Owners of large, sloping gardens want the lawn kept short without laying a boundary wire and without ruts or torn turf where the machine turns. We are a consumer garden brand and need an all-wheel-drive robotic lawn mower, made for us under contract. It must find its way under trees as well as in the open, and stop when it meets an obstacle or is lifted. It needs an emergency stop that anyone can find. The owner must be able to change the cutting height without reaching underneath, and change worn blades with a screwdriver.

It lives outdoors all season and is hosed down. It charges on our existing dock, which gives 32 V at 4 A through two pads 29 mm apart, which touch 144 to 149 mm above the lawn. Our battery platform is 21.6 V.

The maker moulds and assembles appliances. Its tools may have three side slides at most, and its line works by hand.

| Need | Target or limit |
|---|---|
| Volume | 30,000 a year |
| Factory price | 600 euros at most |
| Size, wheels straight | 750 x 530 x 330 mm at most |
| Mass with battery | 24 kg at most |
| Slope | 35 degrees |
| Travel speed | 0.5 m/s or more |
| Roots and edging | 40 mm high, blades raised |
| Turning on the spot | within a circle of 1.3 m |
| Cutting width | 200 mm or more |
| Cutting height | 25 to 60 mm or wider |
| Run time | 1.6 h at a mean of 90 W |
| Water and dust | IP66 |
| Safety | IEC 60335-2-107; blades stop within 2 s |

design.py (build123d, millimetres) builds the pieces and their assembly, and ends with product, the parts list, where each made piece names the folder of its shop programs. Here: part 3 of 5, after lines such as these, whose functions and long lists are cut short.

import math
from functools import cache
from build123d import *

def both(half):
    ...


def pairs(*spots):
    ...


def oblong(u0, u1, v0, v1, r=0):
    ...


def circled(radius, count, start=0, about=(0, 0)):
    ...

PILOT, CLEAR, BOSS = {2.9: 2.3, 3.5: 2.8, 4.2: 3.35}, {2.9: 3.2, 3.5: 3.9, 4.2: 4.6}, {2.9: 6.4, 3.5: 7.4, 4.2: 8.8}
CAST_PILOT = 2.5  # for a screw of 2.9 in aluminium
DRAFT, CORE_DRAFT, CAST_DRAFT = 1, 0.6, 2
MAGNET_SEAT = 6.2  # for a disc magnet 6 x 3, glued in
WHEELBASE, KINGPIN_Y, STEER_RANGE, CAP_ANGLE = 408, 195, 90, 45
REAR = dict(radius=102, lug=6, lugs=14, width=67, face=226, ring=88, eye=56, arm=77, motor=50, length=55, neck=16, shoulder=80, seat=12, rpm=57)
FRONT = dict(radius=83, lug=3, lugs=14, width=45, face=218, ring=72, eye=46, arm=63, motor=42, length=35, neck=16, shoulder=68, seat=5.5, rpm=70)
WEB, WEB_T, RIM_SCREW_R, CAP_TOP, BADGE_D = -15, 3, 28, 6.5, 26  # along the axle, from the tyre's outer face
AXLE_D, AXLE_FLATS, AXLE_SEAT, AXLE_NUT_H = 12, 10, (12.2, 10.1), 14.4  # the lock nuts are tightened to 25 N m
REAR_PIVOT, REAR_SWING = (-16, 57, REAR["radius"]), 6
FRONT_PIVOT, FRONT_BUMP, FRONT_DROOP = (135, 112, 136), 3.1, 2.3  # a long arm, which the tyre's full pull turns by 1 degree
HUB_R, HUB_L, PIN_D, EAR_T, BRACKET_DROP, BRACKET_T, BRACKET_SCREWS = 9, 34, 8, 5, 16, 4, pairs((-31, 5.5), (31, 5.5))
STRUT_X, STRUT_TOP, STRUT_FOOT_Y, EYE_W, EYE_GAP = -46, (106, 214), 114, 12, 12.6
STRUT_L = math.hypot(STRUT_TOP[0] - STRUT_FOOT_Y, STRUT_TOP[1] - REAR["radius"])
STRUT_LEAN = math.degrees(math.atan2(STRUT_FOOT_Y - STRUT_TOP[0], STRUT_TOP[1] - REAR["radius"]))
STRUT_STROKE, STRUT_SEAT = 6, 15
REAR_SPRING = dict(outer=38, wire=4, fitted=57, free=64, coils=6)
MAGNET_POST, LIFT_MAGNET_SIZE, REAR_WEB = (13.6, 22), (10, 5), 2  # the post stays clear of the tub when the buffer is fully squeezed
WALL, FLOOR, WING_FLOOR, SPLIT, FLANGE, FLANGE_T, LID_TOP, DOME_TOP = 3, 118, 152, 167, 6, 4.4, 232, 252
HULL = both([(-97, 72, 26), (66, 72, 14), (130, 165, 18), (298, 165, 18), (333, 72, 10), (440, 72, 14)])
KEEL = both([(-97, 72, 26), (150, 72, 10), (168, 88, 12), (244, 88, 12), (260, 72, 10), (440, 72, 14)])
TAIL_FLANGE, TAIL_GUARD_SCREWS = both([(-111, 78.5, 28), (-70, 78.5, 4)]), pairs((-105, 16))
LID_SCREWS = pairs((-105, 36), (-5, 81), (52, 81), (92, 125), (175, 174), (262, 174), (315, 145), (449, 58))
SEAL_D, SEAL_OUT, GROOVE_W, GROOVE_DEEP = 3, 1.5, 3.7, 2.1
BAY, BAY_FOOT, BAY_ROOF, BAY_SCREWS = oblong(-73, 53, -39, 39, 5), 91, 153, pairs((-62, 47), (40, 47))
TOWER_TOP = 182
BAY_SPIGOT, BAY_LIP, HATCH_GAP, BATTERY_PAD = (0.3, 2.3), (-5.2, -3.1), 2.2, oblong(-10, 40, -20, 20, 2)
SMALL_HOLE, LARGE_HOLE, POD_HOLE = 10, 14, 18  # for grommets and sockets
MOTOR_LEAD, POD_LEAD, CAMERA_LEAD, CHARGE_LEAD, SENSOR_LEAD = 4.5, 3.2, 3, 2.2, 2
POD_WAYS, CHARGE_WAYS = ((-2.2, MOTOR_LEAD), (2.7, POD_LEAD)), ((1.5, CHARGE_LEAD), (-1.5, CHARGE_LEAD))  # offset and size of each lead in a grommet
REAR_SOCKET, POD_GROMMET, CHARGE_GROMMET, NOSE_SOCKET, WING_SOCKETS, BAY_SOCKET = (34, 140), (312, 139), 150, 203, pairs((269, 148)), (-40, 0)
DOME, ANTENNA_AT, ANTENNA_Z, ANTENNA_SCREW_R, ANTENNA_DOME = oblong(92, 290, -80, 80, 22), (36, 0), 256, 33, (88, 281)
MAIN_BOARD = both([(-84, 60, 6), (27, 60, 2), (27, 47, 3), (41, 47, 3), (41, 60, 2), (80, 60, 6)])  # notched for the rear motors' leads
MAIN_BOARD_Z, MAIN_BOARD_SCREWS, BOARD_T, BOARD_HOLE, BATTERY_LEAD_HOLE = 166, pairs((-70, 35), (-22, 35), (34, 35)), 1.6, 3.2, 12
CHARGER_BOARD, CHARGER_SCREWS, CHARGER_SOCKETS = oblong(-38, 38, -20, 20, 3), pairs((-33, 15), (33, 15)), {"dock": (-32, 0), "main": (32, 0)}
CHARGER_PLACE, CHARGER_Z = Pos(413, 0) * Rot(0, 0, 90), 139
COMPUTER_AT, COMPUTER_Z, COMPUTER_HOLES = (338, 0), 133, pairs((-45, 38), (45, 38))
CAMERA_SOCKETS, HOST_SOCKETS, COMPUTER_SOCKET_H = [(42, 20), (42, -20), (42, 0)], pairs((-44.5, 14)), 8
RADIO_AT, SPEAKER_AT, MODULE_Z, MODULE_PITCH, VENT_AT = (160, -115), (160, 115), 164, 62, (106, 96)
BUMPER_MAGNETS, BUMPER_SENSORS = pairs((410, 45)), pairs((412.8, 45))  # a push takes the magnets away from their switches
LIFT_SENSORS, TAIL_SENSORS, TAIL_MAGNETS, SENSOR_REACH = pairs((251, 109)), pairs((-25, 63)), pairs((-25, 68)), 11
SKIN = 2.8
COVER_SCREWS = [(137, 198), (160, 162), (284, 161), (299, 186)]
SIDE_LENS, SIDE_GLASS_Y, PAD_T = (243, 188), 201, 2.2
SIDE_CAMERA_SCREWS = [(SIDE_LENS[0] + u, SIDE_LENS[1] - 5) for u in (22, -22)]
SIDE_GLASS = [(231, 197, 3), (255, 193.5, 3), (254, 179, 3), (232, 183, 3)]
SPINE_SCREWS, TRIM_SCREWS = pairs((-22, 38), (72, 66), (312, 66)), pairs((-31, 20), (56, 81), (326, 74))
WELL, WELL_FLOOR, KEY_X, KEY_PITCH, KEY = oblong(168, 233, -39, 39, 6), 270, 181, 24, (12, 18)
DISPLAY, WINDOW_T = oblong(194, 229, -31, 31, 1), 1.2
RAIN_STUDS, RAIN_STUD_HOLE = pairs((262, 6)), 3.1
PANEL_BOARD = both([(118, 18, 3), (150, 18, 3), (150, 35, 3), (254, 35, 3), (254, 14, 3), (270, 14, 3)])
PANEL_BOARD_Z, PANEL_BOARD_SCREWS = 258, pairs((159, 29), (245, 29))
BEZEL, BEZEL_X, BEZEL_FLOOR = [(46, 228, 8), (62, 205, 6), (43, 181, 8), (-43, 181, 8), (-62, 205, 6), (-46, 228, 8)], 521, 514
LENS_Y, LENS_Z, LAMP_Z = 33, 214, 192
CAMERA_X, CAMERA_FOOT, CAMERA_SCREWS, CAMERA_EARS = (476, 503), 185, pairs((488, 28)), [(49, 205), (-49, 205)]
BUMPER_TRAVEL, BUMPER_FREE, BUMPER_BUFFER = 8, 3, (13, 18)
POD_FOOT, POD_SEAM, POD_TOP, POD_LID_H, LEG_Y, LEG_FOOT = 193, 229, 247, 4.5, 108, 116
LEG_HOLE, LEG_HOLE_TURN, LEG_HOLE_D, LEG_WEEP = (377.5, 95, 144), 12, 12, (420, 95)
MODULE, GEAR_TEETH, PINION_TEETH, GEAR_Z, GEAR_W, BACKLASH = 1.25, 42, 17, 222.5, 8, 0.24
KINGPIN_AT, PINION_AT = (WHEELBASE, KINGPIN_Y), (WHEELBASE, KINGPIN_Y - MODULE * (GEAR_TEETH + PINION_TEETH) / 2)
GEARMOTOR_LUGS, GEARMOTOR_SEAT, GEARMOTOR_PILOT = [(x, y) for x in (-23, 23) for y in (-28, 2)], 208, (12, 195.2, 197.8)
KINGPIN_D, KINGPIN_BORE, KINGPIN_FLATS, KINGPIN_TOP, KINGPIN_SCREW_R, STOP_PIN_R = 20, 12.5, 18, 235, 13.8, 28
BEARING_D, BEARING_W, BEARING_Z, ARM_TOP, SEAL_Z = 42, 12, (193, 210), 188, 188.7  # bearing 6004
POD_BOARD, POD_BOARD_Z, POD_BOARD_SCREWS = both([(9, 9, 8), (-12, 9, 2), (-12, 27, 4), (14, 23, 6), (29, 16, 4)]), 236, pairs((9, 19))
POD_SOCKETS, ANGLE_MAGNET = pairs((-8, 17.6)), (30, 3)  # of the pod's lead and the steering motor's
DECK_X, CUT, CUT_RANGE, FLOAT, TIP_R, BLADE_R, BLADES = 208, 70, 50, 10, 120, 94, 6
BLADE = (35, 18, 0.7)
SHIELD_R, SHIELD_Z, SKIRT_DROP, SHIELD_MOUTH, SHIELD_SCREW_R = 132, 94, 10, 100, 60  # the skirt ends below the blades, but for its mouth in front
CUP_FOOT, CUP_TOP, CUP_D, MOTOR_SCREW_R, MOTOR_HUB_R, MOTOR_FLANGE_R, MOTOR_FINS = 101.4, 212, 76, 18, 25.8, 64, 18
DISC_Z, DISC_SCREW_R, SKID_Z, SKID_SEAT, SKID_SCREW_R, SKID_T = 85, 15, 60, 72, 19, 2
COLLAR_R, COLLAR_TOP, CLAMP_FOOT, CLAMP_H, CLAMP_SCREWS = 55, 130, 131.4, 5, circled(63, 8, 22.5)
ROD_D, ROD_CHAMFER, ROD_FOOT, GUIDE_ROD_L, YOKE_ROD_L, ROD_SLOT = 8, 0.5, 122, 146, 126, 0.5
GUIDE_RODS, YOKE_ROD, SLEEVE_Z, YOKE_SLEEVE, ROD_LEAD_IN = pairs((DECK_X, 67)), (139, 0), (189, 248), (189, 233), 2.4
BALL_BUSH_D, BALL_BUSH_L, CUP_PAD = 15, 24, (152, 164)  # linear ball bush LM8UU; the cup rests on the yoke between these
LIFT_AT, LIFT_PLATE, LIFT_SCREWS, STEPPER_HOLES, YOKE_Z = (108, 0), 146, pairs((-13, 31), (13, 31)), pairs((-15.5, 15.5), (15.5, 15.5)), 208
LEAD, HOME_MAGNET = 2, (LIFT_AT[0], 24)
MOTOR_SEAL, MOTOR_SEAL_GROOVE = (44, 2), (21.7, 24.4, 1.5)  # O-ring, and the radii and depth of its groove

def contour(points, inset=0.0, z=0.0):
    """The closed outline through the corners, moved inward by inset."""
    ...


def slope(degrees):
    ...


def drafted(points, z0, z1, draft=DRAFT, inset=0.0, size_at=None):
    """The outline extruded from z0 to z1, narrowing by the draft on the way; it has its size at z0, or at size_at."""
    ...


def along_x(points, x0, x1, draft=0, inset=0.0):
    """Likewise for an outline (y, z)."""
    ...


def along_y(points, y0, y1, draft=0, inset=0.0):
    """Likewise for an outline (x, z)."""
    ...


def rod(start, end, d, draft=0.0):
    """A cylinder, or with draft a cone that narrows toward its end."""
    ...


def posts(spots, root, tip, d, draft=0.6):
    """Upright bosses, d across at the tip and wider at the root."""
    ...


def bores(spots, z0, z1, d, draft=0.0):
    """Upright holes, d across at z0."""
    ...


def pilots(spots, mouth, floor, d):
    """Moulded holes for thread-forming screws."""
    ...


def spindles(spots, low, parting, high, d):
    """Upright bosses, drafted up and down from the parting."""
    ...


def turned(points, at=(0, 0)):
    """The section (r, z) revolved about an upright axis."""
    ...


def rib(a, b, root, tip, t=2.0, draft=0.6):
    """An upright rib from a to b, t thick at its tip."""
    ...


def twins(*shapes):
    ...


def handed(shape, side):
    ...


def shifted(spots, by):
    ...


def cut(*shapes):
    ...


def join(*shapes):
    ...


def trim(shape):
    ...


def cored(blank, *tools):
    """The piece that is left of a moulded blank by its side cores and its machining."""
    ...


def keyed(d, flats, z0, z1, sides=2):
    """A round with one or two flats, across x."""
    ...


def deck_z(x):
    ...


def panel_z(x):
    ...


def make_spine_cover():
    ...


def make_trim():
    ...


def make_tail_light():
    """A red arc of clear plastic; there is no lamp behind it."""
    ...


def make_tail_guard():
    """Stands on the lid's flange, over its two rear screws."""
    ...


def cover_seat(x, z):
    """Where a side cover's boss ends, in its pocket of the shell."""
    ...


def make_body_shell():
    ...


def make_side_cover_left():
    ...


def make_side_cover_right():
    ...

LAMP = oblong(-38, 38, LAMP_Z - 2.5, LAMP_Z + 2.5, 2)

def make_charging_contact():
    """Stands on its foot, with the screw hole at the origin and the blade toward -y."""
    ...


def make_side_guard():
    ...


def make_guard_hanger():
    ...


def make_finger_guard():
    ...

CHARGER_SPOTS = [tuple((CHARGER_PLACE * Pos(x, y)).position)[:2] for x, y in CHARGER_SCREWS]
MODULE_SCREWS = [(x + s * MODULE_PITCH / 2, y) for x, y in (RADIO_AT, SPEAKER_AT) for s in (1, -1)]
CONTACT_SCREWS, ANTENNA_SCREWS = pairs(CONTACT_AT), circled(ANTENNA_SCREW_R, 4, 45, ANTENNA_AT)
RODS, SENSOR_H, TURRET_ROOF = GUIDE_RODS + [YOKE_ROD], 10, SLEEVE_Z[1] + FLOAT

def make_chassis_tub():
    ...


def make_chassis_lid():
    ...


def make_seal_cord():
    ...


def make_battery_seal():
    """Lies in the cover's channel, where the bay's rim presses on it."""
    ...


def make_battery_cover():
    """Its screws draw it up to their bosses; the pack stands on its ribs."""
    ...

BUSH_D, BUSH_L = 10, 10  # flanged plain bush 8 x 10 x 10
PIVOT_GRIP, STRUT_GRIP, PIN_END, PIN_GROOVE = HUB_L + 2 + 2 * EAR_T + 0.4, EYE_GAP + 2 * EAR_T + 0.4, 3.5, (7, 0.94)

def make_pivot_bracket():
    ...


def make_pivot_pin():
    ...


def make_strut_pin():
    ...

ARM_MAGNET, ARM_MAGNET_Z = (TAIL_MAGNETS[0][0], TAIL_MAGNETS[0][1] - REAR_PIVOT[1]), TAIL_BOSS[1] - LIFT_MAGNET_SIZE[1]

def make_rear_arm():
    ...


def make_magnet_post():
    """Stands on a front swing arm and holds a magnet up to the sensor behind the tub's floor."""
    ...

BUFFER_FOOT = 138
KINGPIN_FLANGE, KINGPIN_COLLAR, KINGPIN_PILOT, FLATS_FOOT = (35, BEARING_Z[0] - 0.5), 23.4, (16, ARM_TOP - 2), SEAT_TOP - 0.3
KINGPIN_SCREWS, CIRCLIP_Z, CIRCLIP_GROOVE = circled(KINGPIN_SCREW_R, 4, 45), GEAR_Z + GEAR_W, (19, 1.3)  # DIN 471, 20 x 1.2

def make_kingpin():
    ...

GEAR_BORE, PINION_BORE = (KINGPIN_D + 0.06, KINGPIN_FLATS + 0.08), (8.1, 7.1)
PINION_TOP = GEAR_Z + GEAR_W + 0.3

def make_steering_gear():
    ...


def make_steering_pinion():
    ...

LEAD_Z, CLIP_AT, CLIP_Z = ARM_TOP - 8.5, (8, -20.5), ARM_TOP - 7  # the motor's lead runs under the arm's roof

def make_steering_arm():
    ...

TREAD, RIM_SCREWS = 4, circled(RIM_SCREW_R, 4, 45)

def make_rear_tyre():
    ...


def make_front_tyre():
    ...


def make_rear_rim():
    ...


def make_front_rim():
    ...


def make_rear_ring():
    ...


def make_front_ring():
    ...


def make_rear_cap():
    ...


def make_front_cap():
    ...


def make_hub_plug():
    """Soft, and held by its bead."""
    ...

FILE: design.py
# ---------------------------------------------------------------- Cutting deck, about the disc's axis

MOTOR_SCREWS, DISC_SCREWS = circled(MOTOR_SCREW_R, 4, 45), circled(DISC_SCREW_R, 3)
SKID_SCREWS, BLADE_SPOTS = circled(SKID_SCREW_R, 3, 60), circled(BLADE_R, BLADES)
MOTOR_FACE, BLADE_SEAT, SHIELD_TOP, LIP_SEAT = CUP_FOOT + 3.5, CUT + 1.2, SHIELD_Z + WALL, SHIELD_Z + 2 * WALL
CUP_RODS, SHIELD_SCREWS = shifted(GUIDE_RODS, (-DECK_X, 0)), circled(SHIELD_SCREW_R, 6)
CUP_KEYS, LIP_T, LIP_BEAD = oblong(-28.4, 28.4, -2.5, 2.5, 0.8), 1.7, (31, 33.4, 1.3)  # radii and height of the bead on the bellows' lower lip


@cache
def motor_cup_blank():
    r, pad, middle = CUP_D / 2, CUP_PAD[0] - DECK_X, sum(SLEEVE_Z) / 2
    with BuildPart() as cup:
        add(rod((0, 0, CUP_TOP), (0, 0, CUP_FOOT), CUP_D, CORE_DRAFT))
        join(spindles(CUP_RODS, SLEEVE_Z[0], CUP_TOP, SLEEVE_Z[1], BALL_BUSH_D + 6))
        join(twins(*[rib((s * 16, r - 5), (s * 6.5, CUP_RODS[0][1] - 5.5), CUP_TOP, SLEEVE_Z[0] + 1, 2.6) for s in (1, -1)]))
        join(drafted(both([(pad, 9, 4), (5 - r, 15, 0)]), CUP_TOP, YOKE_Z))
        cut(rod((0, 0, CUP_TOP), (0, 0, MOTOR_FACE), CUP_D - 2 * WALL, CORE_DRAFT), bores([(0, 0)], CUP_FOOT, MOTOR_FACE, 2 * MOTOR_HUB_R + 0.4, DRAFT),
            drafted(CUP_KEYS, CUP_FOOT, MOTOR_FACE, inset=-0.2))
        cut([b for z in SLEEVE_Z for b in bores(CUP_RODS, z, middle, BALL_BUSH_D - 0.6, CORE_DRAFT)])
        inner, outer, high = LIP_BEAD
        cut(turned([(inner - 0.3, CUP_FOOT), (inner, CUP_FOOT + high), (outer, CUP_FOOT + high), (outer + 0.3, CUP_FOOT)]))
    return cup.part


def make_motor_cup():
    """Carries the blade motor, and rests on the yoke by its weight."""
    return cored(motor_cup_blank(), bores(CUP_RODS, *SLEEVE_Z, BALL_BUSH_D))


@cache
def motor_flange_casting():
    inner, outer, deep = MOTOR_SEAL_GROOVE
    with BuildPart() as flange:
        with BuildSketch(Plane.XZ):
            Polygon((12.1, MOTOR_FACE), (inner, MOTOR_FACE), (inner + 0.08, MOTOR_FACE - deep), (outer - 0.08, MOTOR_FACE - deep), (outer, MOTOR_FACE),
                    (MOTOR_HUB_R - 0.1, MOTOR_FACE), (MOTOR_HUB_R, CUP_FOOT), (29.2, CUP_FOOT), (29.3, LIP_SEAT), (MOTOR_FLANGE_R - 0.1, LIP_SEAT),
                    (MOTOR_FLANGE_R, SHIELD_TOP), (24, SHIELD_TOP), (23.4, MOTOR_FACE - 4), (12.35, MOTOR_FACE - 4), align=None)
        revolve(axis=Axis.Z)
        cut(drafted(oblong(-20, 20, MOTOR_FLANGE_R - 0.8, MOTOR_FLANGE_R + 5), SHIELD_TOP, LIP_SEAT, -CAST_DRAFT))  # a flat for the gate
        join(drafted(CUP_KEYS, CUP_FOOT, MOTOR_FACE - 0.5, CAST_DRAFT).cut(*bores([(0, 0)], SHIELD_TOP, MOTOR_FACE, 2 * outer + 1.2)))
        join(posts(SHIELD_SCREWS, LIP_SEAT, LIP_SEAT + 4, BOSS[2.9], CAST_DRAFT))
        fin = rib((28, 0), (52, 0), SHIELD_TOP, SHIELD_TOP - 4.5, 1.8, 3)
        join([fin.rotate(Axis.Z, 360 / MOTOR_FINS * k) for k in range(MOTOR_FINS)])
    return flange.part


def make_motor_flange():
    """Screwed to the motor's face, metal on metal; it clamps the bellows' lip, and gives the motor's heat to the air that the disc drives."""
    return cored(motor_flange_casting(), bores(MOTOR_SCREWS, SHIELD_TOP, MOTOR_FACE, 4.5), bores(SHIELD_SCREWS, SHIELD_TOP, MOTOR_FACE, CAST_PILOT))


def make_deck_shield():
    top, r, hem = SHIELD_TOP, SHIELD_R, CUT - SKIRT_DROP
    with BuildPart() as shield:
        with BuildSketch(Plane.XZ):
            add(Face(Wire(contour([(54.1, top), (72, top, 20), (r - 1, top - 6, 7), (r, hem), (r - 2.6, hem), (r - 4, top - 8.7, 4), (72, SHIELD_Z, 17),
                                   (54, SHIELD_Z)]))))
        revolve(axis=Axis.Z)
        shape = [(79, top - 2), (r - 7, top - 6.4), (r - 7, top - 4), (116, top - 0.2), (79, top - 0.2)]
        stiffener = rib((80, 0), (r - 8, 0), top - 7, top + 1, 1.8) & along_y(shape, -5, 5)
        join([stiffener.rotate(Axis.Z, 30 * k + 15) for k in range(12)])
        y = r * math.sin(math.radians(SHIELD_MOUTH / 2))
        cut(along_x([(-y - 4, hem - 1), (y + 4, hem - 1), (y - 8, CUT + 6, 6), (8 - y, CUT + 6, 6)], 0, r + 1), bores(SHIELD_SCREWS, SHIELD_Z, top, CLEAR[2.9]))
    return shield.part


BELLOWS_T, BELLOWS_R, BELLOWS_FOLDS = 0.8, (37.4, 55.4), 5  # 4 N stretch it to the lowest cut; the deck weighs 18 N


def bellows_line():
    """The middle of its wall, from the cup's foot up to the collar."""
    low, high = LIP_SEAT + LIP_T / 2, COLLAR_TOP + LIP_T / 2
    step = (high - low - 3) / (2 * BELLOWS_FOLDS - 1)
    return [(29.8, low), (42, low)] + [(BELLOWS_R[1 - k % 2], low + 2.6 + step * k) for k in range(2 * BELLOWS_FOLDS - 1)] + [(44, high), (COLLAR_R + 4, high)]


def bellows_side(way):
    """Its inside (1) with the bead, or its outside (-1); the folds are round outside."""
    line, out = [Vector(*p) for p in bellows_line()], []
    for k, p in enumerate(line):
        a, b = ((line[min(j + 1, len(line) - 1)] - line[max(j, 0)]).normalized() if 0 <= j < len(line) - 1 else Vector(1, 0) for j in (k - 1, k))
        lip = k in (0, 1, len(line) - 2, len(line) - 1)
        p += Vector(-a.Y - b.Y, a.X + b.X) * (way * (LIP_T if lip else BELLOWS_T) / 2 / (1 + a.dot(b)))
        out.append((p.X, p.Y, BELLOWS_T * (k > 1 and way * a.cross(b).Z < -1e-6)))
    (inner, outer, high), z = LIP_BEAD, out[0][1]
    return out[:1] + [(inner, z), (inner + 0.2, CUP_FOOT + high), (outer - 0.2, CUP_FOOT + high), (outer, z)] * (way > 0) + out[1:]


def make_bellows():
    with BuildPart() as bellows:
        with BuildSketch(Plane.XZ):
            add(Face(Wire(contour(bellows_side(-1) + bellows_side(1)[::-1]))))
        revolve(axis=Axis.Z)
    return bellows.part


def make_clamp_ring():
    z, top = CLAMP_FOOT, CLAMP_FOOT + CLAMP_H
    with BuildPart() as clamp:
        add(turned([(COLLAR_R - 4, z), (COLLAR_R + 4.5, z), (COLLAR_R + 4.3, top), (COLLAR_R + 0.6, top), (COLLAR_R + 0.4, z + WALL),
                    (COLLAR_R - 3.8, z + WALL)]))
        join(bores(CLAMP_SCREWS, z, top, 9, 3))
        cut(bores(CLAMP_SCREWS, z, top, CLEAR[2.9], -CORE_DRAFT))
    return clamp.part


HUB_Z, HUB_FLANGE, SHAFT_D, SHAFT_FLAT = (SKID_SEAT + 8, 95), (DISC_Z + WALL, DISC_Z + WALL + 5), 10, 9
HUB_BORE = (SHAFT_D + 0.06, SHAFT_FLAT + 0.06)


def disc_hub_blank():
    with BuildPart() as hub:
        with BuildSketch(Plane.XY.offset(HUB_Z[0])):
            Circle(7.5)
        extrude(amount=HUB_Z[1] - HUB_Z[0])
        with BuildSketch(Plane.XY.offset(HUB_FLANGE[0])):
            Circle(DISC_SCREW_R + 5.5)
        extrude(amount=HUB_FLANGE[1] - HUB_FLANGE[0])
        cut(keyed(*HUB_BORE, *HUB_Z, 1))
    return hub.part


def make_disc_hub():
    return cored(disc_hub_blank(), bores(DISC_SCREWS, *HUB_FLANGE, 4))


INSERT_L = 8
INSERT = [(0, 0), (4, 0), (4, 0.8), (3.15, 0.8), (3.15, 3.4), (2.6, 3.4), (2.6, 5), (3.15, 5), (3.15, INSERT_L), (0, INSERT_L)]


def make_blade_disc():
    """Moulded round the blades' inserts."""
    low, top, rim = BLADE_SEAT + 1.3, DISC_Z + WALL, BLADE_R + 10.5
    with BuildPart() as disc:
        with BuildSketch(Plane.XZ):
            add(Face(Wire(contour([(7.55, DISC_Z), (34, DISC_Z, 10), (76, low, 14), (rim, low), (rim - 0.2, low + 6), (rim - 2.4, low + 6),
                                   (rim - 2.6, low + WALL), (76.4, low + WALL, 11), (34.4, top, 13), (7.6, top)]))))
        revolve(axis=Axis.Z)
        join(posts(BLADE_SPOTS, low + 1, BLADE_SEAT, 12.4, 5), posts(BLADE_SPOTS, low + 1, BLADE_SEAT + INSERT_L, 12.6))
        shape = [(32, top - 1.5), (76, low + 1.5), (BLADE_R, low + 1.5), (BLADE_R, BLADE_SEAT + 7.5), (32, top - 0.3)]
        web = rib((30, 0), (BLADE_R - 4, 0), low, top, 1.8) & along_y(shape, -5, 5)
        join([web.rotate(Axis.Z, 360 / BLADES * k) for k in range(BLADES)])
        cut([turned(INSERT).translate((x, y, BLADE_SEAT)) for x, y in BLADE_SPOTS], bores(DISC_SCREWS, DISC_Z, top, 4.5))
    return disc.part


BLADE_HOLE, BLADE_BEVEL = 5.8, 20
BLADE_OUTLINE = both([(TIP_R - BLADE_R - BLADE[0], 4, 1), (-3, BLADE[1] / 2, 1), (TIP_R - BLADE_R - 0.3, BLADE[1] / 2, 0.5)])


def make_blade():
    with BuildPart() as blade:
        with BuildSketch():
            add(Face(Wire(contour(BLADE_OUTLINE))))
            Circle(BLADE_HOLE / 2, mode=Mode.SUBTRACT)
        extrude(amount=BLADE[2])
        cut(twins(along_x([(BLADE[1] / 2, 0), (BLADE[1] / 2, 2), (BLADE[1] / 2 - 2 / slope(BLADE_BEVEL), 2)], -20, 40)))
    return blade.part


BLADE_SCREW = [(0, -3.6), (3.2, -3.6), (4.5, -2.6), (4.5, -1.25), (2.75, -1.25), (2.75, 0), (1.55, 0), (1.55, 1.2), (2, 1.2), (2, 5.5), (1.6, 6), (0, 6)]
BLADE_SCREW_SLOT = (1.2, -2.4)


def make_blade_screw():
    """Its shoulder bears on the insert and leaves the blade free to swing."""
    with BuildPart() as screw:
        with BuildSketch(Plane.XZ):
            Polygon(*BLADE_SCREW, align=None)
        revolve(axis=Axis.Z)
        cut(drafted(oblong(-6, 6, -BLADE_SCREW_SLOT[0] / 2, BLADE_SCREW_SLOT[0] / 2), -4, BLADE_SCREW_SLOT[1], 0))
    return screw.part


SKID_BEARING_SEAT = (21.96, 7)  # bearing 608


@cache
def skid_hub_blank():
    top = SKID_SEAT + SKID_BEARING_SEAT[1]
    with BuildPart() as hub:
        add(turned([(10.7, SKID_SEAT), (24, SKID_SEAT), (23.9, SKID_SEAT + WALL), (14.2, SKID_SEAT + WALL), (14, top + 1.8), (8.7, top + 1.8), (8.6, top),
                    (10.6, top)]))
        join(posts(SKID_SCREWS, SKID_SEAT + 1, top + 1.8, BOSS[2.9]))
        cut(pilots(SKID_SCREWS, SKID_SEAT, top + 2, 2.9))
    return hub.part


def make_skid_hub():
    return cored(skid_hub_blank(), bores([(0, 0)], SKID_SEAT, SKID_SEAT + SKID_BEARING_SEAT[1], SKID_BEARING_SEAT[0]))


SKID_UPPER = [(0, SKID_SEAT), (27, SKID_SEAT, 6), (52, SKID_Z + SKID_T, 4), (103, SKID_Z + SKID_T, 4), (108.5, SKID_Z + SKID_T + 2.6)]
SKID_LOWER = [(0, SKID_SEAT - SKID_T), (26.62, SKID_SEAT - SKID_T, 4), (51.62, SKID_Z, 6), (103.45, SKID_Z, 6), (108.5, SKID_Z + 2.39)]
SKID_BORE, SKID_HOLE, SKID_HOLES = 17, 12, circled(BLADE_R, 3)  # a screwdriver reaches the blades through the holes


def make_skid_plate():
    with BuildPart() as plate:
        add(turned(SKID_UPPER + SKID_LOWER[::-1]))
        cut(bores([(0, 0)], SKID_Z, SKID_SEAT, SKID_BORE), bores(SKID_SCREWS, SKID_Z, SKID_SEAT, CLEAR[2.9]), bores(SKID_HOLES, SKID_Z, SKID_SEAT, SKID_HOLE))
    return plate.part


def plain_rod(length):
    with BuildPart() as guide:
        Cylinder(ROD_D / 2, length, align=(Align.CENTER, Align.CENTER, Align.MIN))
        chamfer(guide.edges().filter_by(GeomType.CIRCLE), ROD_CHAMFER)
    return guide.part


def make_guide_rod():
    return plain_rod(GUIDE_ROD_L)


def make_yoke_rod():
    return plain_rod(YOKE_ROD_L)


LIFT_PLATE_T, LIFT_PLATE_OUTLINE, STEPPER_PILOT, STEPPER_HOLE = 2, oblong(-21, 21, -38, 38, 4), 22.3, 3.4


def make_lift_plate():
    with BuildPart() as plate:
        with BuildSketch():
            add(Face(Wire(contour(LIFT_PLATE_OUTLINE))))
            Circle(STEPPER_PILOT / 2, mode=Mode.SUBTRACT)  # NEMA 17 pilot
            with Locations(*STEPPER_HOLES):
                Circle(STEPPER_HOLE / 2, mode=Mode.SUBTRACT)
            with Locations(*LIFT_SCREWS):
                Circle(CLEAR[3.5] / 2, mode=Mode.SUBTRACT)
        extrude(amount=LIFT_PLATE_T)
    return plate.part


NUT_SCREWS = pairs((LIFT_AT[0], 8))


@cache
def lift_yoke_blank():
    low, (x, y), (nut, _), (foot, top), at = YOKE_Z - 4, HOME_MAGNET, LIFT_AT, YOKE_SLEEVE, YOKE_ROD[0]
    with BuildPart() as yoke:
        add(drafted([(nut - 12, -13, 6), (CUP_PAD[1], -10, 4), (CUP_PAD[1], 10, 4), (at + 4, 12, 8), (x + 8, y + 6, 6), (nut - 12, y + 6, 6)], YOKE_Z, low))
        join(spindles([YOKE_ROD], foot, YOKE_Z, top, BUSH_D + 6), posts(NUT_SCREWS, low, low - 3, BOSS[2.9]))
        join(rib((nut + 12, 0), (at - 6, 0), YOKE_Z, top, 2.4)
             & along_y([(nut + 12.5, YOKE_Z), (at, YOKE_Z), (at, top - 2), (at - 8, top - 2), (nut + 12.5, YOKE_Z + 3)], -5, 5),
             rib((at + 6, 0), (CUP_PAD[1], 0), low, foot, 2.4) & along_y([(at, low), (CUP_PAD[1] - 1, low), (at + 8, foot + 3), (at, foot + 3)], -5, 5))
        cut([b for z in YOKE_SLEEVE for b in bores([YOKE_ROD], z, (foot + top) / 2, BUSH_D - 0.6, CORE_DRAFT)], bores([LIFT_AT], YOKE_Z, low - 3, 10.5, DRAFT),
            pilots(NUT_SCREWS, YOKE_Z, low - 3, 2.9), bores([HOME_MAGNET], low, low + 3, MAGNET_SEAT))
    return yoke.part


def make_lift_yoke():
    return cored(lift_yoke_blank(), bores([YOKE_ROD], *YOKE_SLEEVE, BUSH_D))


# ---------------------------------------------------------------- Circuit boards

def bare_board(outline, screws, holes=(), hole_d=0):
    with BuildPart() as board:
        with BuildSketch():
            add(Face(Wire(contour(outline))))
            for spots, d in ((screws, BOARD_HOLE), (holes, hole_d)):
                if spots:
                    with Locations(*spots):
                        Circle(d / 2, mode=Mode.SUBTRACT)
        extrude(amount=BOARD_T)
    return board.part


def make_main_board():
    return bare_board(MAIN_BOARD, MAIN_BOARD_SCREWS, [BAY_SOCKET], BATTERY_LEAD_HOLE)


def make_charger_board():
    return bare_board(CHARGER_BOARD, CHARGER_SCREWS)


def make_panel_board():
    return bare_board(PANEL_BOARD, PANEL_BOARD_SCREWS, RAIN_STUDS, RAIN_STUD_HOLE)


def make_pod_board():
    """About the kingpin, x outward; the slip ring's head stands in its notch."""
    return bare_board(POD_BOARD, POD_BOARD_SCREWS)


# ---------------------------------------------------------------- Bought parts

def pan_screw(d, length, head, high, tapping):
    tip = [(0.1 * d, -length), (d / 2, 0.8 * d - length)] if tapping else [(0.39 * d, -length), (d / 2, 0.12 * d - length)]
    with BuildPart() as screw:
        with BuildSketch(Plane.XZ):
            Polygon((0, -length), *tip, (d / 2, 0), (head / 2, 0), (head / 2, 0.5 * high), (0.32 * head, high), (0, high), align=None)
        revolve(axis=Axis.Z)
        with Locations((0, 0, high)):
            Box(0.5 * head, 0.2 * d, high, mode=Mode.SUBTRACT)
            Box(0.2 * d, 0.5 * head, high, mode=Mode.SUBTRACT)
    return screw.part


@cache
def make_tapping_screw(d, length):
    return pan_screw(d, length, 1.9 * d, 0.83 * d, True)


@cache
def make_machine_screw(d, length):
    """ISO 7045."""
    return pan_screw(d, length, {3: 5.6, 4: 8, 5: 9.5}[d], {3: 2.4, 4: 3.1, 5: 3.7}[d], False)


@cache
def make_sleeve(outer, bore, length):
    """Washers, and the bearings' inner rings."""
    with BuildPart() as sleeve:
        with BuildSketch():
            Circle(outer / 2)
            if bore:
                Circle(bore / 2, mode=Mode.SUBTRACT)
        extrude(amount=length)
    return sleeve.part


@cache
def make_outer_ring(outer, bore, width):
    """A ball bearing's outer ring, with the balls and seals."""
    return revolved((bore / 2, 0.3), (outer / 2 - 1.6, 0.3), (outer / 2 - 1.6, 0), (outer / 2, 0), (outer / 2, width), (outer / 2 - 1.6, width),
                    (outer / 2 - 1.6, width - 0.3), (bore / 2, width - 0.3))


def make_insert():
    return revolved((2, 0), *INSERT[1:-1], (2, INSERT_L))


def make_ball_bush():
    r, bore = BALL_BUSH_D / 2, ROD_D / 2 + 0.02
    return revolved((bore, 0.45), (6.1, 0.45), (6.1, 0), (r - 0.3, 0), (r, 0.3), (r, BALL_BUSH_L - 0.3), (r - 0.3, BALL_BUSH_L), (6.1, BALL_BUSH_L),
                    (6.1, BALL_BUSH_L - 0.45), (bore, BALL_BUSH_L - 0.45))


@cache
def make_magnet(d=6, high=3):
    return revolved((0, 0), (d / 2 - 0.15, 0), (d / 2, 0.2), (d / 2, high - 0.2), (d / 2 - 0.15, high), (0, high))


def make_angle_magnet():
    """The kingpin's flats centre it and set its poles."""
    return cored(make_sleeve(ANGLE_MAGNET[0], 0, ANGLE_MAGNET[1]), keyed(*GEAR_BORE, 0, ANGLE_MAGNET[1]))


def make_axle_nut():
    with BuildPart() as nut:
        with BuildSketch():
            RegularPolygon(9, 6, major_radius=False)
            Circle(AXLE_D / 2, mode=Mode.SUBTRACT)
        extrude(amount=AXLE_NUT_H)
        trim(turned([(0, 0), (9, 0), (10.9, 1.5), (10.9, 9.3), (9, 10.8), (8.45, 10.8), (7.2, AXLE_NUT_H), (0, AXLE_NUT_H)]))
    return nut.part


def make_e_clip():
    with BuildPart() as clip:
        with BuildSketch():
            Circle(7)
            Circle(PIN_GROOVE[0] / 2, mode=Mode.SUBTRACT)
            Polygon((0, 2.9), (8, 4), (8, -4), (0, -2.9), align=None, mode=Mode.SUBTRACT)
        extrude(amount=0.9)
    return clip.part


def make_circlip():
    with BuildPart() as clip:
        with BuildSketch():
            with Locations((0, 0.6)):
                Circle(11.5)
            with Locations((0, -11.2)):
                Rectangle(11, 4.6)
            Circle(CIRCLIP_GROOVE[0] / 2, mode=Mode.SUBTRACT)
            with Locations((0, -11.5)):
                Rectangle(3.6, 8, mode=Mode.SUBTRACT)
            with Locations((-3.6, -11.4), (3.6, -11.4)):
                Circle(1, mode=Mode.SUBTRACT)
        extrude(amount=1.2)
    return clip.part


def revolved(*section):
    with BuildPart() as part:
        with BuildSketch(Plane.XZ):
            add(Face(Wire(contour(list(section)))))
        revolve(axis=Axis.Z)
    return part.part


def make_bush():
    return revolved((4.03, 1), (7.5, 1), (7.5, 0), (BUSH_D / 2, 0), (BUSH_D / 2, 1.8 - BUSH_L), (BUSH_D / 2 - 0.45, 1 - BUSH_L), (4.03, 1 - BUSH_L))


def make_shaft_seal():
    lip, r = KINGPIN_FLANGE[0] / 2, BEARING_D / 2
    return revolved((lip, 0), (r, 0), (r, 4), (r - 1, 4), (r - 1, 1.2), (lip + 1.1, 1.2), (lip + 1.1, 3), (lip, 3))


def make_motor_seal():
    with BuildPart() as seal:
        Torus(sum(MOTOR_SEAL) / 2, MOTOR_SEAL[1] / 2)
    return seal.part


def pierced(plug, ways):
    """A rubber plug that closes on each of its leads."""
    return cored(plug, [rod((x, 0, -20), (x, 0, 20), d) for x, d in ways])


@cache
def make_grommet(hole, *ways):
    """On a wall of 3 mm, whose outer face is z = 0."""
    r = hole / 2
    return pierced(turned([(0, 2), (r + 2, 2, 0.8), (r + 2, 0), (r, 0), (r, -WALL), (r + 0.8, -WALL), (r - 0.4, -WALL - 2), (0, -WALL - 2)]), ways)


def make_cable_sleeve():
    r = LEG_HOLE_D / 2 + 0.5
    return pierced(turned([(0, -8), (r - 0.6, -8), (r, -7), (r, 1), (0, 1)]), POD_WAYS)


SLIP_RING_HEAD, SLIP_RING_PRESS, PLUG_BEND, SOCKET_NOSE, SOCKET_BACK = 241, 0.14, 10, 4, WALL + 2


def make_slip_ring():
    """Turns with the kingpin, whose bore its collar grips and seals; its foot is the socket of the motor's plug."""
    r, foot, top = KINGPIN_BORE / 2 - 0.05, KINGPIN_PILOT[1], KINGPIN_TOP
    collar = (KINGPIN_BORE + SLIP_RING_PRESS) / 2
    with BuildPart() as capsule:
        add(turned([(4.5, foot), (r - 0.4, foot), (r, foot + 0.4), (r, top - 11), (collar, top - 10), (collar, top), (7.5, top), (7.5, top + 1), (3.05, top + 1),
                    (3.05, top - 30), (0, top - 30), (0, foot + 8), (4.5, foot + 8)]))
        join((plug_key(9, foot, foot + 8) & rod((0, 0, foot), (0, 0, top), 10)).rotate(Axis.Z, -90))
    return capsule.part


def make_slip_ring_head():
    """Stands still; the lead's slim plug goes into its tail, which points to -y."""
    z = SLIP_RING_HEAD
    with BuildPart() as head:
        add(turned([(0, KINGPIN_TOP - 29.9), (3, KINGPIN_TOP - 29.9), (3, KINGPIN_TOP + 1.1), (4.5, KINGPIN_TOP + 1.1), (4.5, z + 2.8), (0, z + 2.8)]))
        join(along_y(oblong(-4.5, 4.5, z - 2.8, z + 2.8, 1), -14, 0))
    return head.part


def plug_key(pin, z0, z1):
    """The flat that keys a plug of that diameter in its socket."""
    return drafted(oblong(pin / 2 - 1, pin / 2 + 0.5, -pin / 3, pin / 3), z0, z1, 0)


def make_wall_socket(hole):
    """Snaps into a wall of 3 mm, whose outer face is z = 0, and seals on it."""
    r = hole / 2
    with BuildPart() as socket:
        add(turned([(0, -3), (r - 2, -3), (r - 2, SOCKET_NOSE), (r, SOCKET_NOSE), (r, 2), (r + 2, 2), (r + 2, 0), (r, 0), (r, -WALL), (r + 0.5, -WALL),
                    (r - 0.5, -SOCKET_BACK), (0, -SOCKET_BACK)]))
        join(plug_key(hole - 4, -3, SOCKET_NOSE) & rod((0, 0, -3), (0, 0, SOCKET_NOSE), hole - 2))
    return socket.part


@cache
def make_angled_plug(pin, lead, high):
    """Its face is z = 0, and its lead leaves toward +x at that height."""
    with BuildPart() as plug:
        add(turned([(0, -6.8), (pin / 2 - 0.4, -6.8), (pin / 2, -6.4), (pin / 2, 0), (pin / 2 + 1.2, 0), (pin / 2 + 1.2, high + lead / 2 + 1.6, 1),
                    (0, high + lead / 2 + 1.6)]))
        join(rod((0, 0, high), (PLUG_BEND, 0, high), lead + 2))
        cut(plug_key(pin, -7, 0))
    return plug.part


def make_cable_clip():
    """Open below, about its screw's hole; the lead snaps in beside it."""
    x, z, r = -CLIP_AT[0], LEAD_Z - CLIP_Z, MOTOR_LEAD / 2
    with BuildPart() as clip:
        add(along_y(oblong(x, 4, -1.2, 0), -3.5, 3.5))
        join(rod((x, -3.5, z), (x, 3.5, z), 2 * r + 2.4))
        cut(rod((x, -4, z), (x, 4, z), 2 * r), along_y(oblong(x - 1.7, x + 1.7, z - 5, z), -4, 4), bores([(0, 0)], -2, 0, CLEAR[2.9]))
    return clip.part


def make_stop_cap():
    """Closes the boss that a post of the stop button slides in; its mouth is z = 0."""
    return revolved((5, 0), (6.2, 0), (6.2, -13, 2), (0, -13), (0, -11.8), (5, -11.8, 0.8))


def make_battery_socket():
    """Snaps into the bay's roof, whose underside is z = 0."""
    r = LARGE_HOLE / 2
    return revolved((0, -9), (4, -9), (5, -8), (5, -1.5), (r + 2, -1.5), (r + 2, 0), (r, 0), (r, WALL), (r + 0.4, WALL), (r - 0.6, WALL + 3), (0, WALL + 3))


def make_vent():
    return revolved((0, -4), (8.5, -4, 1), (8.5, 0), (6, 0), (6, WALL), (6.5, WALL), (5.6, WALL + 2.5), (4, WALL + 2.5), (4, -2), (0, -2))


def make_buffer():
    return revolved((0, BUFFER_FOOT), (5, BUFFER_FOOT, 1), (7, BUFFER_FOOT + 10), (7, TOWER_TOP), (0, TOWER_TOP))


def make_bumper_buffer():
    return make_sleeve(BUMPER_BUFFER[0], 0, BUMPER_BUFFER[1])


def make_rain_stud():
    top = panel_z(RAIN_STUDS[0][0]) - 1.6
    return revolved((0, top + 1.6), (2.6, top + 1.2, 1), (2.6, top), (1.5, top), (1.5, PANEL_BOARD_Z - 1), (0, PANEL_BOARD_Z - 1))


def axle_end(wheel):
    return WEB - wheel["shoulder"] - wheel["seat"] - AXLE_NUT_H - 1.5

def hub_motor_axle(wheel):
    """The fixed part: hollow axle with flats, stator and the carrier of the planetary gear."""
    r, back, shoulder = wheel["motor"], WEB - wheel["length"], WEB - wheel["shoulder"]
    with BuildPart() as axle:
        add(turned([(0, WEB - 9), (7.5, WEB - 9), (7.5, WEB - 12), (r - 9, WEB - 12), (r - 9, back + 6), (8.5, back + 6), (8.5, shoulder), (0, shoulder)]))
        join(keyed(AXLE_D, AXLE_FLATS, axle_end(wheel), shoulder))
        cut([drafted(oblong(r - 26, r - 13, -3.5, 3.5, 2), back + 6, WEB - 12, 0).rotate(Axis.Z, 30 * k) for k in range(12)],
            bores([(0, 0)], axle_end(wheel), back + 10, 6))
    return axle.part


def hub_motor_shell(wheel):
    """The turning part: shell with the ring gear, on its two bearings."""
    r, back = wheel["motor"], WEB - wheel["length"]
    end = back - wheel["neck"]
    with BuildPart() as shell:
        add(turned([(0, WEB + WEB_T + 1), (9.5, WEB + WEB_T + 1), (10, WEB + WEB_T + 0.5), (10, WEB), (r, WEB, 2), (r, back, 2), (r - 14, back - 7),
                    (21, end + 3), (21, end), (8.55, end), (8.55, end + 8),
                    (17, end + 8), (r - 16, back - 2), (r - 8, back + 3), (r - 8, WEB - 11), (7.55, WEB - 11), (7.55, WEB - 8.5), (0, WEB - 8.5)]))
        cut(bores(RIM_SCREWS, WEB, WEB - 9, 4), bores([(0, 0)], WEB + WEB_T + 1, WEB - 7, 5))
    return shell.part


def hub_motor_threads(wheel):
    tapped = [{"male": False, "d": 4, "pitch": 0.7, "from": [x, y, WEB], "to": [x, y, WEB - 9]}
              for x, y in RIM_SCREWS] + [{"male": False, "d": 5, "pitch": 0.8, "from": [0, 0, WEB + WEB_T + 1], "to": [0, 0, WEB - 7]}]
    return [{"male": True, "d": AXLE_D, "pitch": 1.25, "from": [0, 0, axle_end(wheel)], "to": [0, 0, axle_end(wheel) + AXLE_NUT_H + 4]}], tapped


def make_rear_motor_axle():
    return hub_motor_axle(REAR)


def make_rear_motor_shell():
    return hub_motor_shell(REAR)


def make_front_motor_axle():
    return hub_motor_axle(FRONT)


def make_front_motor_shell():
    return hub_motor_shell(FRONT)


SPRING_TOP, PISTON = STRUT_SEAT + REAR_SPRING["fitted"], (34, 40)


def damper_eye(z, r):
    return rod((-EYE_W / 2, 0, z), (EYE_W / 2, 0, z), 2 * r)


def make_damper_body():
    """Along z, from its lower eye."""
    low, high = PISTON[0] - STRUT_STROKE, PISTON[1] + STRUT_STROKE
    with BuildPart() as body:
        add(turned([(0, 11), (12, 11), (12, high + 10, 1), (4.05, high + 10), (4.05, high), (9, high), (9, low), (0, low)]))
        join(damper_eye(0, 8.5), drafted(oblong(-EYE_W / 2, EYE_W / 2, -6, 6), 0, 11, 0))
        cut(rod((-10, 0, 0), (10, 0, 0), PIN_D + 0.05))
    return body.part


def make_damper_rod():
    z = SPRING_TOP
    with BuildPart() as part:
        add(turned([(0, PISTON[0]), (8.95, PISTON[0]), (8.95, PISTON[1]), (4, PISTON[1]), (4, z - 4), (14.6, z - 4), (14.6, z), (19, z, 1), (19, z + 4, 1),
                    (18, z + 5), (18, z + 11, 2), (8, z + 19, 4), (6, z + 22), (0, z + 22)]))
        join(damper_eye(STRUT_L, 10), drafted(oblong(-EYE_W / 2, EYE_W / 2, -6, 6), z + 18, STRUT_L, 0))
        cut(rod((-10, 0, STRUT_L), (10, 0, STRUT_L), PIN_D + 0.05))
    return part.part


def make_spring_collar():
    return revolved((12, STRUT_SEAT - 4), (19, STRUT_SEAT - 4, 1), (19, STRUT_SEAT), (14.6, STRUT_SEAT), (14.6, STRUT_SEAT + 4), (12, STRUT_SEAT + 4))


def make_steering_motor():
    """About its output shaft; the motor's can points to -y."""
    top = GEAR_Z - 1
    with BuildPart() as motor:
        add(drafted(oblong(-18, 18, -34, 11, 5), POD_FOOT + WALL + 2, top, 0))
        join(rod((0, 0, GEARMOTOR_PILOT[1] + 0.3), (0, 0, top), GEARMOTOR_PILOT[0] - 0.04))  # sets the gears' distance
        join(rod((0, -34, 213), (0, -66, 213), 30),
             [drafted(oblong(min(x, 0) - 4 * (x < 0), max(x, 0) + 4 * (x > 0), y - 4, y + 4, 3), GEARMOTOR_SEAT, GEARMOTOR_SEAT + 2.5, 0)
              for x, y in GEARMOTOR_LUGS])
        cut(bores([(0, 0)], top - 16, top, 10.1), bores(GEARMOTOR_LUGS, GEARMOTOR_SEAT, top, CLEAR[2.9]))
    return motor.part


def make_steering_shaft():
    with BuildPart() as shaft:
        add(rod((0, 0, GEAR_Z - 16.9), (0, 0, GEAR_Z - 0.2), 10))
        join(keyed(8, 7, GEAR_Z - 0.2, PINION_TOP - 0.3, 1))
        cut(bores([(0, 0)], PINION_TOP, PINION_TOP - 8, 3))
    return shaft.part


def make_blade_motor():
    z = MOTOR_FACE
    with BuildPart() as motor:
        add(turned([(6.05, z - 3), (12, z - 3), (12, z), (31.5, z, 1), (31.5, z + 62, 3), (14, z + 62), (14, z + 66), (0, z + 66), (0, z + 56), (6.05, z + 56),
                    (6.05, z + 50), (16.5, z + 50), (16.5, z + 10), (6.05, z + 10)]))
        cut(bores(MOTOR_SCREWS, z, z + 9, 4))
    return motor.part


def make_blade_rotor():
    z = MOTOR_FACE
    with BuildPart() as rotor:
        add(turned([(0, HUB_Z[1]), (6, HUB_Z[1]), (6, z + 10.2), (16, z + 10.2), (16, z + 49.8), (6, z + 49.8), (6, z + 55), (0, z + 55)]))
        join(keyed(SHAFT_D, SHAFT_FLAT, HUB_Z[0] + 0.3, HUB_Z[1], 1), rod((0, 0, SKID_SEAT + 0.3), (0, 0, HUB_Z[0] + 0.3), 8))
        cut(bores([(0, 0)], SKID_SEAT, SKID_SEAT + 13, 4))
    return rotor.part


LEAD_SCREW_L = 84


def make_lift_motor():
    """NEMA 17, 23 long; its face is z = 0."""
    with BuildPart() as motor:
        with Locations((0, 0, -11.5)):
            Box(42.3, 42.3, 23)
        chamfer(motor.edges().filter_by(Axis.Z), 4.5)
        join(bores([(0, 0)], 0, 2, 22))
        cut(bores([(0, 0)], -5, 2, 8.1), bores([(0, 0)], -18, -5, 22.3), bores(STEPPER_HOLES, -4.5, 0, 3))
    return motor.part


def make_lead_screw():
    """Tr8x2, in one with the stepper's rotor."""
    return revolved((0, -17.9), (11, -17.9), (11, -5.1), (4, -5.1), (4, LEAD_SCREW_L - 0.8), (3.2, LEAD_SCREW_L), (0, LEAD_SCREW_L))


def make_lead_nut():
    with BuildPart() as nut:
        add(turned([(4.05, -1.5), (5.1, -1.5), (5.1, 0), (11, 0), (11, 3.5), (5.1, 3.5), (5.1, 13.5), (4.05, 13.5)]))
        cut(bores(circled(8, 4), 0, 3.5, 3.5))
    return nut.part


def make_hall_sensor():
    """Potted, with a screw lug toward +x."""
    with BuildPart() as switch:
        add(drafted(oblong(-7, 6.5, -5, 5, 1.5), 0, SENSOR_H, 0))
        join(drafted(oblong(5, SENSOR_REACH + 4, -4, 4, 2), SENSOR_H - 1.5, SENSOR_H, 0))
        cut(bores([(SENSOR_REACH, 0)], 0, SENSOR_H, CLEAR[2.9]))
    return switch.part


def make_home_switch():
    with BuildPart() as switch:
        add(drafted(oblong(-6, 6, -4, 4, 1), 0, 3.5, 0))
    return switch.part


def make_battery():
    """Eighteen cells 18650, six in series and three side by side, with their protection board."""
    with BuildPart() as pack:
        add(drafted(BAY, BAY_FOOT, BAY_FOOT + 5, 0, BAY_SPIGOT[1] + 0.3))
        join(drafted(BAY, BAY_FOOT + 5, BAY_ROOF - HATCH_GAP, 0, 0.8))
        cut(bores([BAY_SOCKET], BAY_ROOF, BAY_ROOF - 9, 10.1))  # its plug
    return pack.part


def make_battery_pad():
    with BuildPart() as pad:
        add(drafted(BATTERY_PAD, BAY_ROOF - HATCH_GAP, BAY_ROOF - HATCH_GAP + SEAL_D, 0))
    return pad.part


def make_computer():
    with BuildPart() as module:
        add(drafted(oblong(-50, 50, -43, 43, 3), 0, BOARD_T, 0))
        fins = [drafted(oblong(-36, 30, y - 0.9, y + 0.9), 9, 27, 0) for y in range(-27, 28, 6)]
        join(drafted(oblong(-36, 30, -30, 30, 2), BOARD_T, 9, 0), fins)  # processor under its heat sink
        join([drafted(oblong(x - 4, x + 4, y - 7, y + 7), BOARD_T, COMPUTER_SOCKET_H, 0) for x, y in CAMERA_SOCKETS + HOST_SOCKETS])
        cut(bores(COMPUTER_HOLES, 0, BOARD_T, CLEAR[2.9]))
    return module.part


def make_antenna():
    with BuildPart() as antenna:
        add(rod((0, 0, 0), (0, 0, BOARD_T), 76))
        join(rod((0, 0, BOARD_T), (0, 0, 8), 54), rod((0, 0, 8), (0, 0, 13), 42), drafted(oblong(-17, 17, -14, 14, 2), -5, 0, 0))
        cut(bores(circled(ANTENNA_SCREW_R, 4, 45), 0, BOARD_T, CLEAR[2.9]))
    return antenna.part


def lugged(body):
    with BuildPart() as module:
        add(drafted(oblong(-MODULE_PITCH / 2 - 5, MODULE_PITCH / 2 + 5, -6, 6, 4), 0, 2, 0))
        join(body)
        cut(bores([(s * MODULE_PITCH / 2, 0) for s in (1, -1)], 0, 2, CLEAR[2.9]))
    return module.part


def make_radio():
    return lugged(drafted(oblong(-26, 26, -20, 20, 4), -5, 15, 0))


def make_speaker():
    """Its cone is waterproof, and its rim seals on the floor round the grille."""
    floor = WING_FLOOR + WALL - MODULE_Z
    return lugged(turned([(0, floor + 4), (20, floor), (23, floor), (23, 2), (12, 4), (12, 10), (0, 10)]))


def make_display():
    with BuildPart() as display:
        add(drafted(DISPLAY, WELL_FLOOR - 3.5, WELL_FLOOR, 0))
    return display.part


def make_stereo_camera():
    x0, x1 = CAMERA_X
    with BuildPart() as camera:
        add(along_x(oblong(-42, 42, CAMERA_FOOT, 223, 4), x0, x1))
        join(along_x(oblong(-53, 53, 201, 209, 3), x1 - 2.5, x1), along_x(LAMP, x1, BEZEL_FLOOR - 3, 0, 0.3))
        for y in (LENS_Y, -LENS_Y):
            join(rod((x1, y, LENS_Z), (BEZEL_FLOOR - 0.5, y, LENS_Z), 14))
            cut(rod((BEZEL_FLOOR - 0.5, y, LENS_Z), (BEZEL_FLOOR - 2.5, y, LENS_Z), 11, 45))
        cut(bores(CAMERA_SCREWS, CAMERA_FOOT, CAMERA_FOOT + 7, 3), [rod((x0, y, z), (x1, y, z), CLEAR[2.9]) for y, z in CAMERA_EARS])
    return camera.part


def make_side_camera(side=1):
    (x, z), y = SIDE_LENS, SIDE_GLASS_Y
    with BuildPart() as camera:
        add(along_y(SIDE_GLASS, y - 6, y))
        join(along_y(oblong(x - 14, x + 14, z - 12, z + 9, 3), y - 19, y - 5), along_y(oblong(x - 26, x + 26, z - 9, z - 1, 3), y - 10.5, y - 8.5))
        cut(rod((x + 3, y, z), (x + 3, y - 0.8, z), 5, 45), [rod((u, y - 11, w), (u, y, w), CLEAR[2.9]) for u, w in SIDE_CAMERA_SCREWS])
    return handed(camera.part, side)


# ---------------------------------------------------------------- Where the copies stand; of a pair, the left one comes first

SIDES, FLIP = (1, -1), Rot(180, 0, 0)


def facing(at, way):
    return Location(Plane(at, z_dir=way))


def from_above(spots, z):
    return [Pos(x, y, z) for x, y, *_ in spots]


def from_below(spots, z):
    return [Pos(x, y, z) * FLIP for x, y, *_ in spots]


def axle_place(wheel, side):
    return Location(Plane((WHEELBASE * (wheel is FRONT), side * wheel["face"], wheel["radius"]), x_dir=(1, 0, 0), z_dir=(0, side, 0)))


def wheel_place(wheel, side):
    return axle_place(wheel, side) * Rot(0, 0, side * CAP_ANGLE)


def half_turn(at, side):
    return Pos(at[0], side * at[1], 0) * Rot(0, 0, 90 * (1 - side))


def strut_place(side):
    return Pos(STRUT_X, side * STRUT_FOOT_Y, REAR["radius"]) * Rot(side * STRUT_LEAN, 0, 0)


def pod_board_place(side):
    return Pos(WHEELBASE, side * KINGPIN_Y, POD_BOARD_Z) * Rot(0, 0, 90 * side)


def sided(spots, side):
    return [(p[0], side * p[1], *p[2:]) for p in spots]


def side_grommet(x, z, side):
    at = (x, side * (KEEL[0][1] - (SPLIT - z) * slope(DRAFT)), z)
    return Location(Plane(at, x_dir=(0, side * slope(DRAFT), 1), z_dir=(0, side, -slope(DRAFT))))


def front_grommet(z):
    lean = math.copysign(slope(DRAFT), z - SPLIT)
    return Location(Plane((HULL[5][0] - (z - SPLIT) * lean, 0, z), x_dir=(0, 1, 0), z_dir=(1, 0, lean)))


def on_pin(place, along):
    """On a pin that lies along the x of its place, facing away from the middle."""
    return place * Location(Plane((along, 0, 0), x_dir=(0, 0, 1), z_dir=(along, 0, 0)))


WHEELS = [(wheel, side) for wheel in (REAR, FRONT) for side in SIDES]
DECK_AT = Pos(DECK_X, 0, 0)
PIVOTS = [Pos(*sided([REAR_PIVOT], s)[0]) for s in SIDES] + [Pos(*sided([FRONT_PIVOT], s)[0]) * Rot(0, 0, -90 * s) for s in SIDES]
STRUT_EYES = [Pos(STRUT_X, s * y, z) for y, z in ((STRUT_FOOT_Y, REAR["radius"]), STRUT_TOP) for s in SIDES]
BUMPER_SWITCHES = [Pos(x, y, FLOOR + WALL) * Rot(0, 0, -math.copysign(90, y)) for x, y in BUMPER_SENSORS]
LIFT_SENSOR_PLACES = [Pos(x, y, WING_FLOOR + WALL) * Rot(0, 0, 180) for x, y in LIFT_SENSORS] + from_above(TAIL_SENSORS, FLOOR + WALL)
MAGNET_POSTS = from_above(LIFT_SENSORS, LEG_FOOT + WALL)
LIFT_MAGNETS = [p * Pos(0, 0, MAGNET_POST[1] - LIFT_MAGNET_SIZE[1]) for p in MAGNET_POSTS] + from_above(TAIL_MAGNETS, REAR["radius"] + ARM_MAGNET_Z)
REAR_SOCKETS = [side_grommet(*REAR_SOCKET, s) * Rot(0, 0, -90 * s) for s in SIDES]
CAMERA_PORTS = [Pos(x, y, WING_FLOOR) * Rot(0, 0, math.copysign(90, y)) * FLIP for x, y in WING_SOCKETS] + [front_grommet(NOSE_SOCKET)]
MOTOR_PORTS = [half_turn(KINGPIN_AT, s) * Pos(0, 0, KINGPIN_PILOT[1]) * Rot(0, 0, -90) * FLIP for s in SIDES]
BLADE_PLACES = [DECK_AT * Rot(0, 0, 360 / BLADES * k) * Pos(BLADE_R, 0, 0) for k in range(BLADES)]

if __name__ == "__main__":
    screw_29x8, screw_29x9, screw_29x13 = make_tapping_screw(2.9, 8), make_tapping_screw(2.9, 9.5), make_tapping_screw(2.9, 13)
    screw_35x13, screw_35x16, screw_42x16 = make_tapping_screw(3.5, 13), make_tapping_screw(3.5, 16), make_tapping_screw(4.2, 16)
    rear_arm, bracket, bush = make_rear_arm(), make_pivot_bracket(), make_bush()
    pivot_pin, strut_pin, e_clip = make_pivot_pin(), make_strut_pin(), make_e_clip()
    guard, hanger, finger_guard, contact, magnet = make_side_guard(), make_guard_hanger(), make_finger_guard(), make_charging_contact(), make_magnet()
    kingpin, steering_arm, gear, pinion, pod_board = make_kingpin(), make_steering_arm(), make_steering_gear(), make_steering_pinion(), make_pod_board()
    plug, blade, blade_screw, guide_rod, magnet_post = make_hub_plug(), make_blade(), make_blade_screw(), make_guide_rod(), make_magnet_post()
    rear_tyre, rear_rim, rear_ring = make_rear_tyre(), make_rear_rim(), make_rear_ring()
    rear_cap, rear_axle, rear_shell = make_rear_cap(), make_rear_motor_axle(), make_rear_motor_shell()
    front_tyre, front_rim, front_ring = make_front_tyre(), make_front_rim(), make_front_ring()
    front_cap, front_axle, front_shell = make_front_cap(), make_front_motor_axle(), make_front_motor_shell()
    assembly = Compound(children=[
        Location() * make_chassis_tub(),  # Chassis tub
        Location() * make_chassis_lid(),  # Chassis lid
        Location() * make_seal_cord(),  # Seal cord
        *[p * screw_35x13 for p in from_above(LID_SCREWS, SPLIT + WALL)],  # Lid screw
        *[p * make_wall_socket(LARGE_HOLE) for p in REAR_SOCKETS],  # Motor socket
        *[p * Pos(0, 0, SOCKET_NOSE) * make_angled_plug(LARGE_HOLE - 4, MOTOR_LEAD, PLUG_BEND) for p in REAR_SOCKETS],  # Rear motor plug
        *[p * make_wall_socket(SMALL_HOLE) for p in CAMERA_PORTS],  # Camera socket
        *[p * Pos(0, 0, SOCKET_NOSE) * make_angled_plug(SMALL_HOLE - 4, CAMERA_LEAD, PLUG_BEND) for p in CAMERA_PORTS],  # Camera plug
        front_grommet(CHARGE_GROMMET) * make_grommet(SMALL_HOLE, *CHARGE_WAYS),  # Charge grommet
        *[side_grommet(*POD_GROMMET, s) * make_grommet(POD_HOLE, *POD_WAYS) for s in SIDES],  # Large grommet
        Pos(*BAY_SOCKET, BAY_ROOF) * make_battery_socket(),  # Battery socket
        Pos(*VENT_AT, WING_FLOOR) * make_vent(),  # Vent
        Location() * make_battery(),  # Battery
        Location() * make_battery_pad(),  # Battery pad
        Location() * make_battery_cover(),  # Battery cover
        Location() * make_battery_seal(),  # Battery seal
        *[p * screw_35x16 for p in from_below(BAY_SCREWS, BAY_FOOT - HATCH_GAP - WALL)],  # Battery screw
        Pos(0, 0, MAIN_BOARD_Z) * make_main_board(),  # Main board
        *[p * screw_29x9 for p in from_above(MAIN_BOARD_SCREWS, MAIN_BOARD_Z + BOARD_T)],  # Main board screw
        Pos(0, 0, CHARGER_Z) * CHARGER_PLACE * make_charger_board(),  # Charger board
        *[p * screw_29x9 for p in from_above(CHARGER_SPOTS, CHARGER_Z + BOARD_T)],  # Charger screw
        Pos(*COMPUTER_AT, COMPUTER_Z) * make_computer(),  # Vision computer
        *[p * screw_29x9 for p in from_above(shifted(COMPUTER_HOLES, COMPUTER_AT), COMPUTER_Z + BOARD_T)],  # Computer screw
        Pos(*RADIO_AT, MODULE_Z) * make_radio(),  # Radio module
        Pos(*SPEAKER_AT, MODULE_Z) * make_speaker(),  # Speaker
        *[p * screw_29x9 for p in from_above(MODULE_SCREWS, MODULE_Z + 2)],  # Module screw
        Pos(*ANTENNA_AT, ANTENNA_Z) * make_antenna(),  # RTK antenna
        *[p * screw_29x9 for p in from_below(ANTENNA_SCREWS, ANTENNA_Z)],  # Antenna screw
        *[p * make_hall_sensor() for p in BUMPER_SWITCHES],  # Hall switch
        *[p * make_hall_sensor() for p in LIFT_SENSOR_PLACES],  # Lift sensor
        *[p * Pos(SENSOR_REACH, 0, SENSOR_H) * screw_29x9 for p in BUMPER_SWITCHES + LIFT_SENSOR_PLACES],  # Switch screw

        Location() * make_body_shell(),  # Body shell
        Location() * make_spine_cover(),  # Spine cover
        Location() * make_trim(),  # Trim
        Location() * make_tail_light(),  # Tail light
        Location() * make_tail_guard(),  # Tail guard
        *[p * screw_35x16 for p in from_below(TAIL_GUARD_SCREWS, SPLIT - FLANGE_T)],  # Tail guard screw
        Location() * make_side_cover_left(),  # Side cover left
        Location() * make_side_cover_right(),  # Side cover right
        Location() * make_side_camera(1),  # Side camera left
        Location() * make_side_camera(-1),  # Side camera right
        *[facing((x, s * (SIDE_GLASS_Y - 10.5), z), (0, -s, 0)) * screw_29x9 for s in SIDES for x, z in SIDE_CAMERA_SCREWS],  # Side camera screw
        *[facing((x, s * (cover_seat(x, z) - PAD_T), z), (0, -s, 0)) * screw_29x9 for s in SIDES for x, z in COVER_SCREWS],  # Cover screw
        *[Pos(x, y, deck_z(x) - SKIN - 0.7) * FLIP * screw_35x13 for x, y in SPINE_SCREWS],  # Spine screw
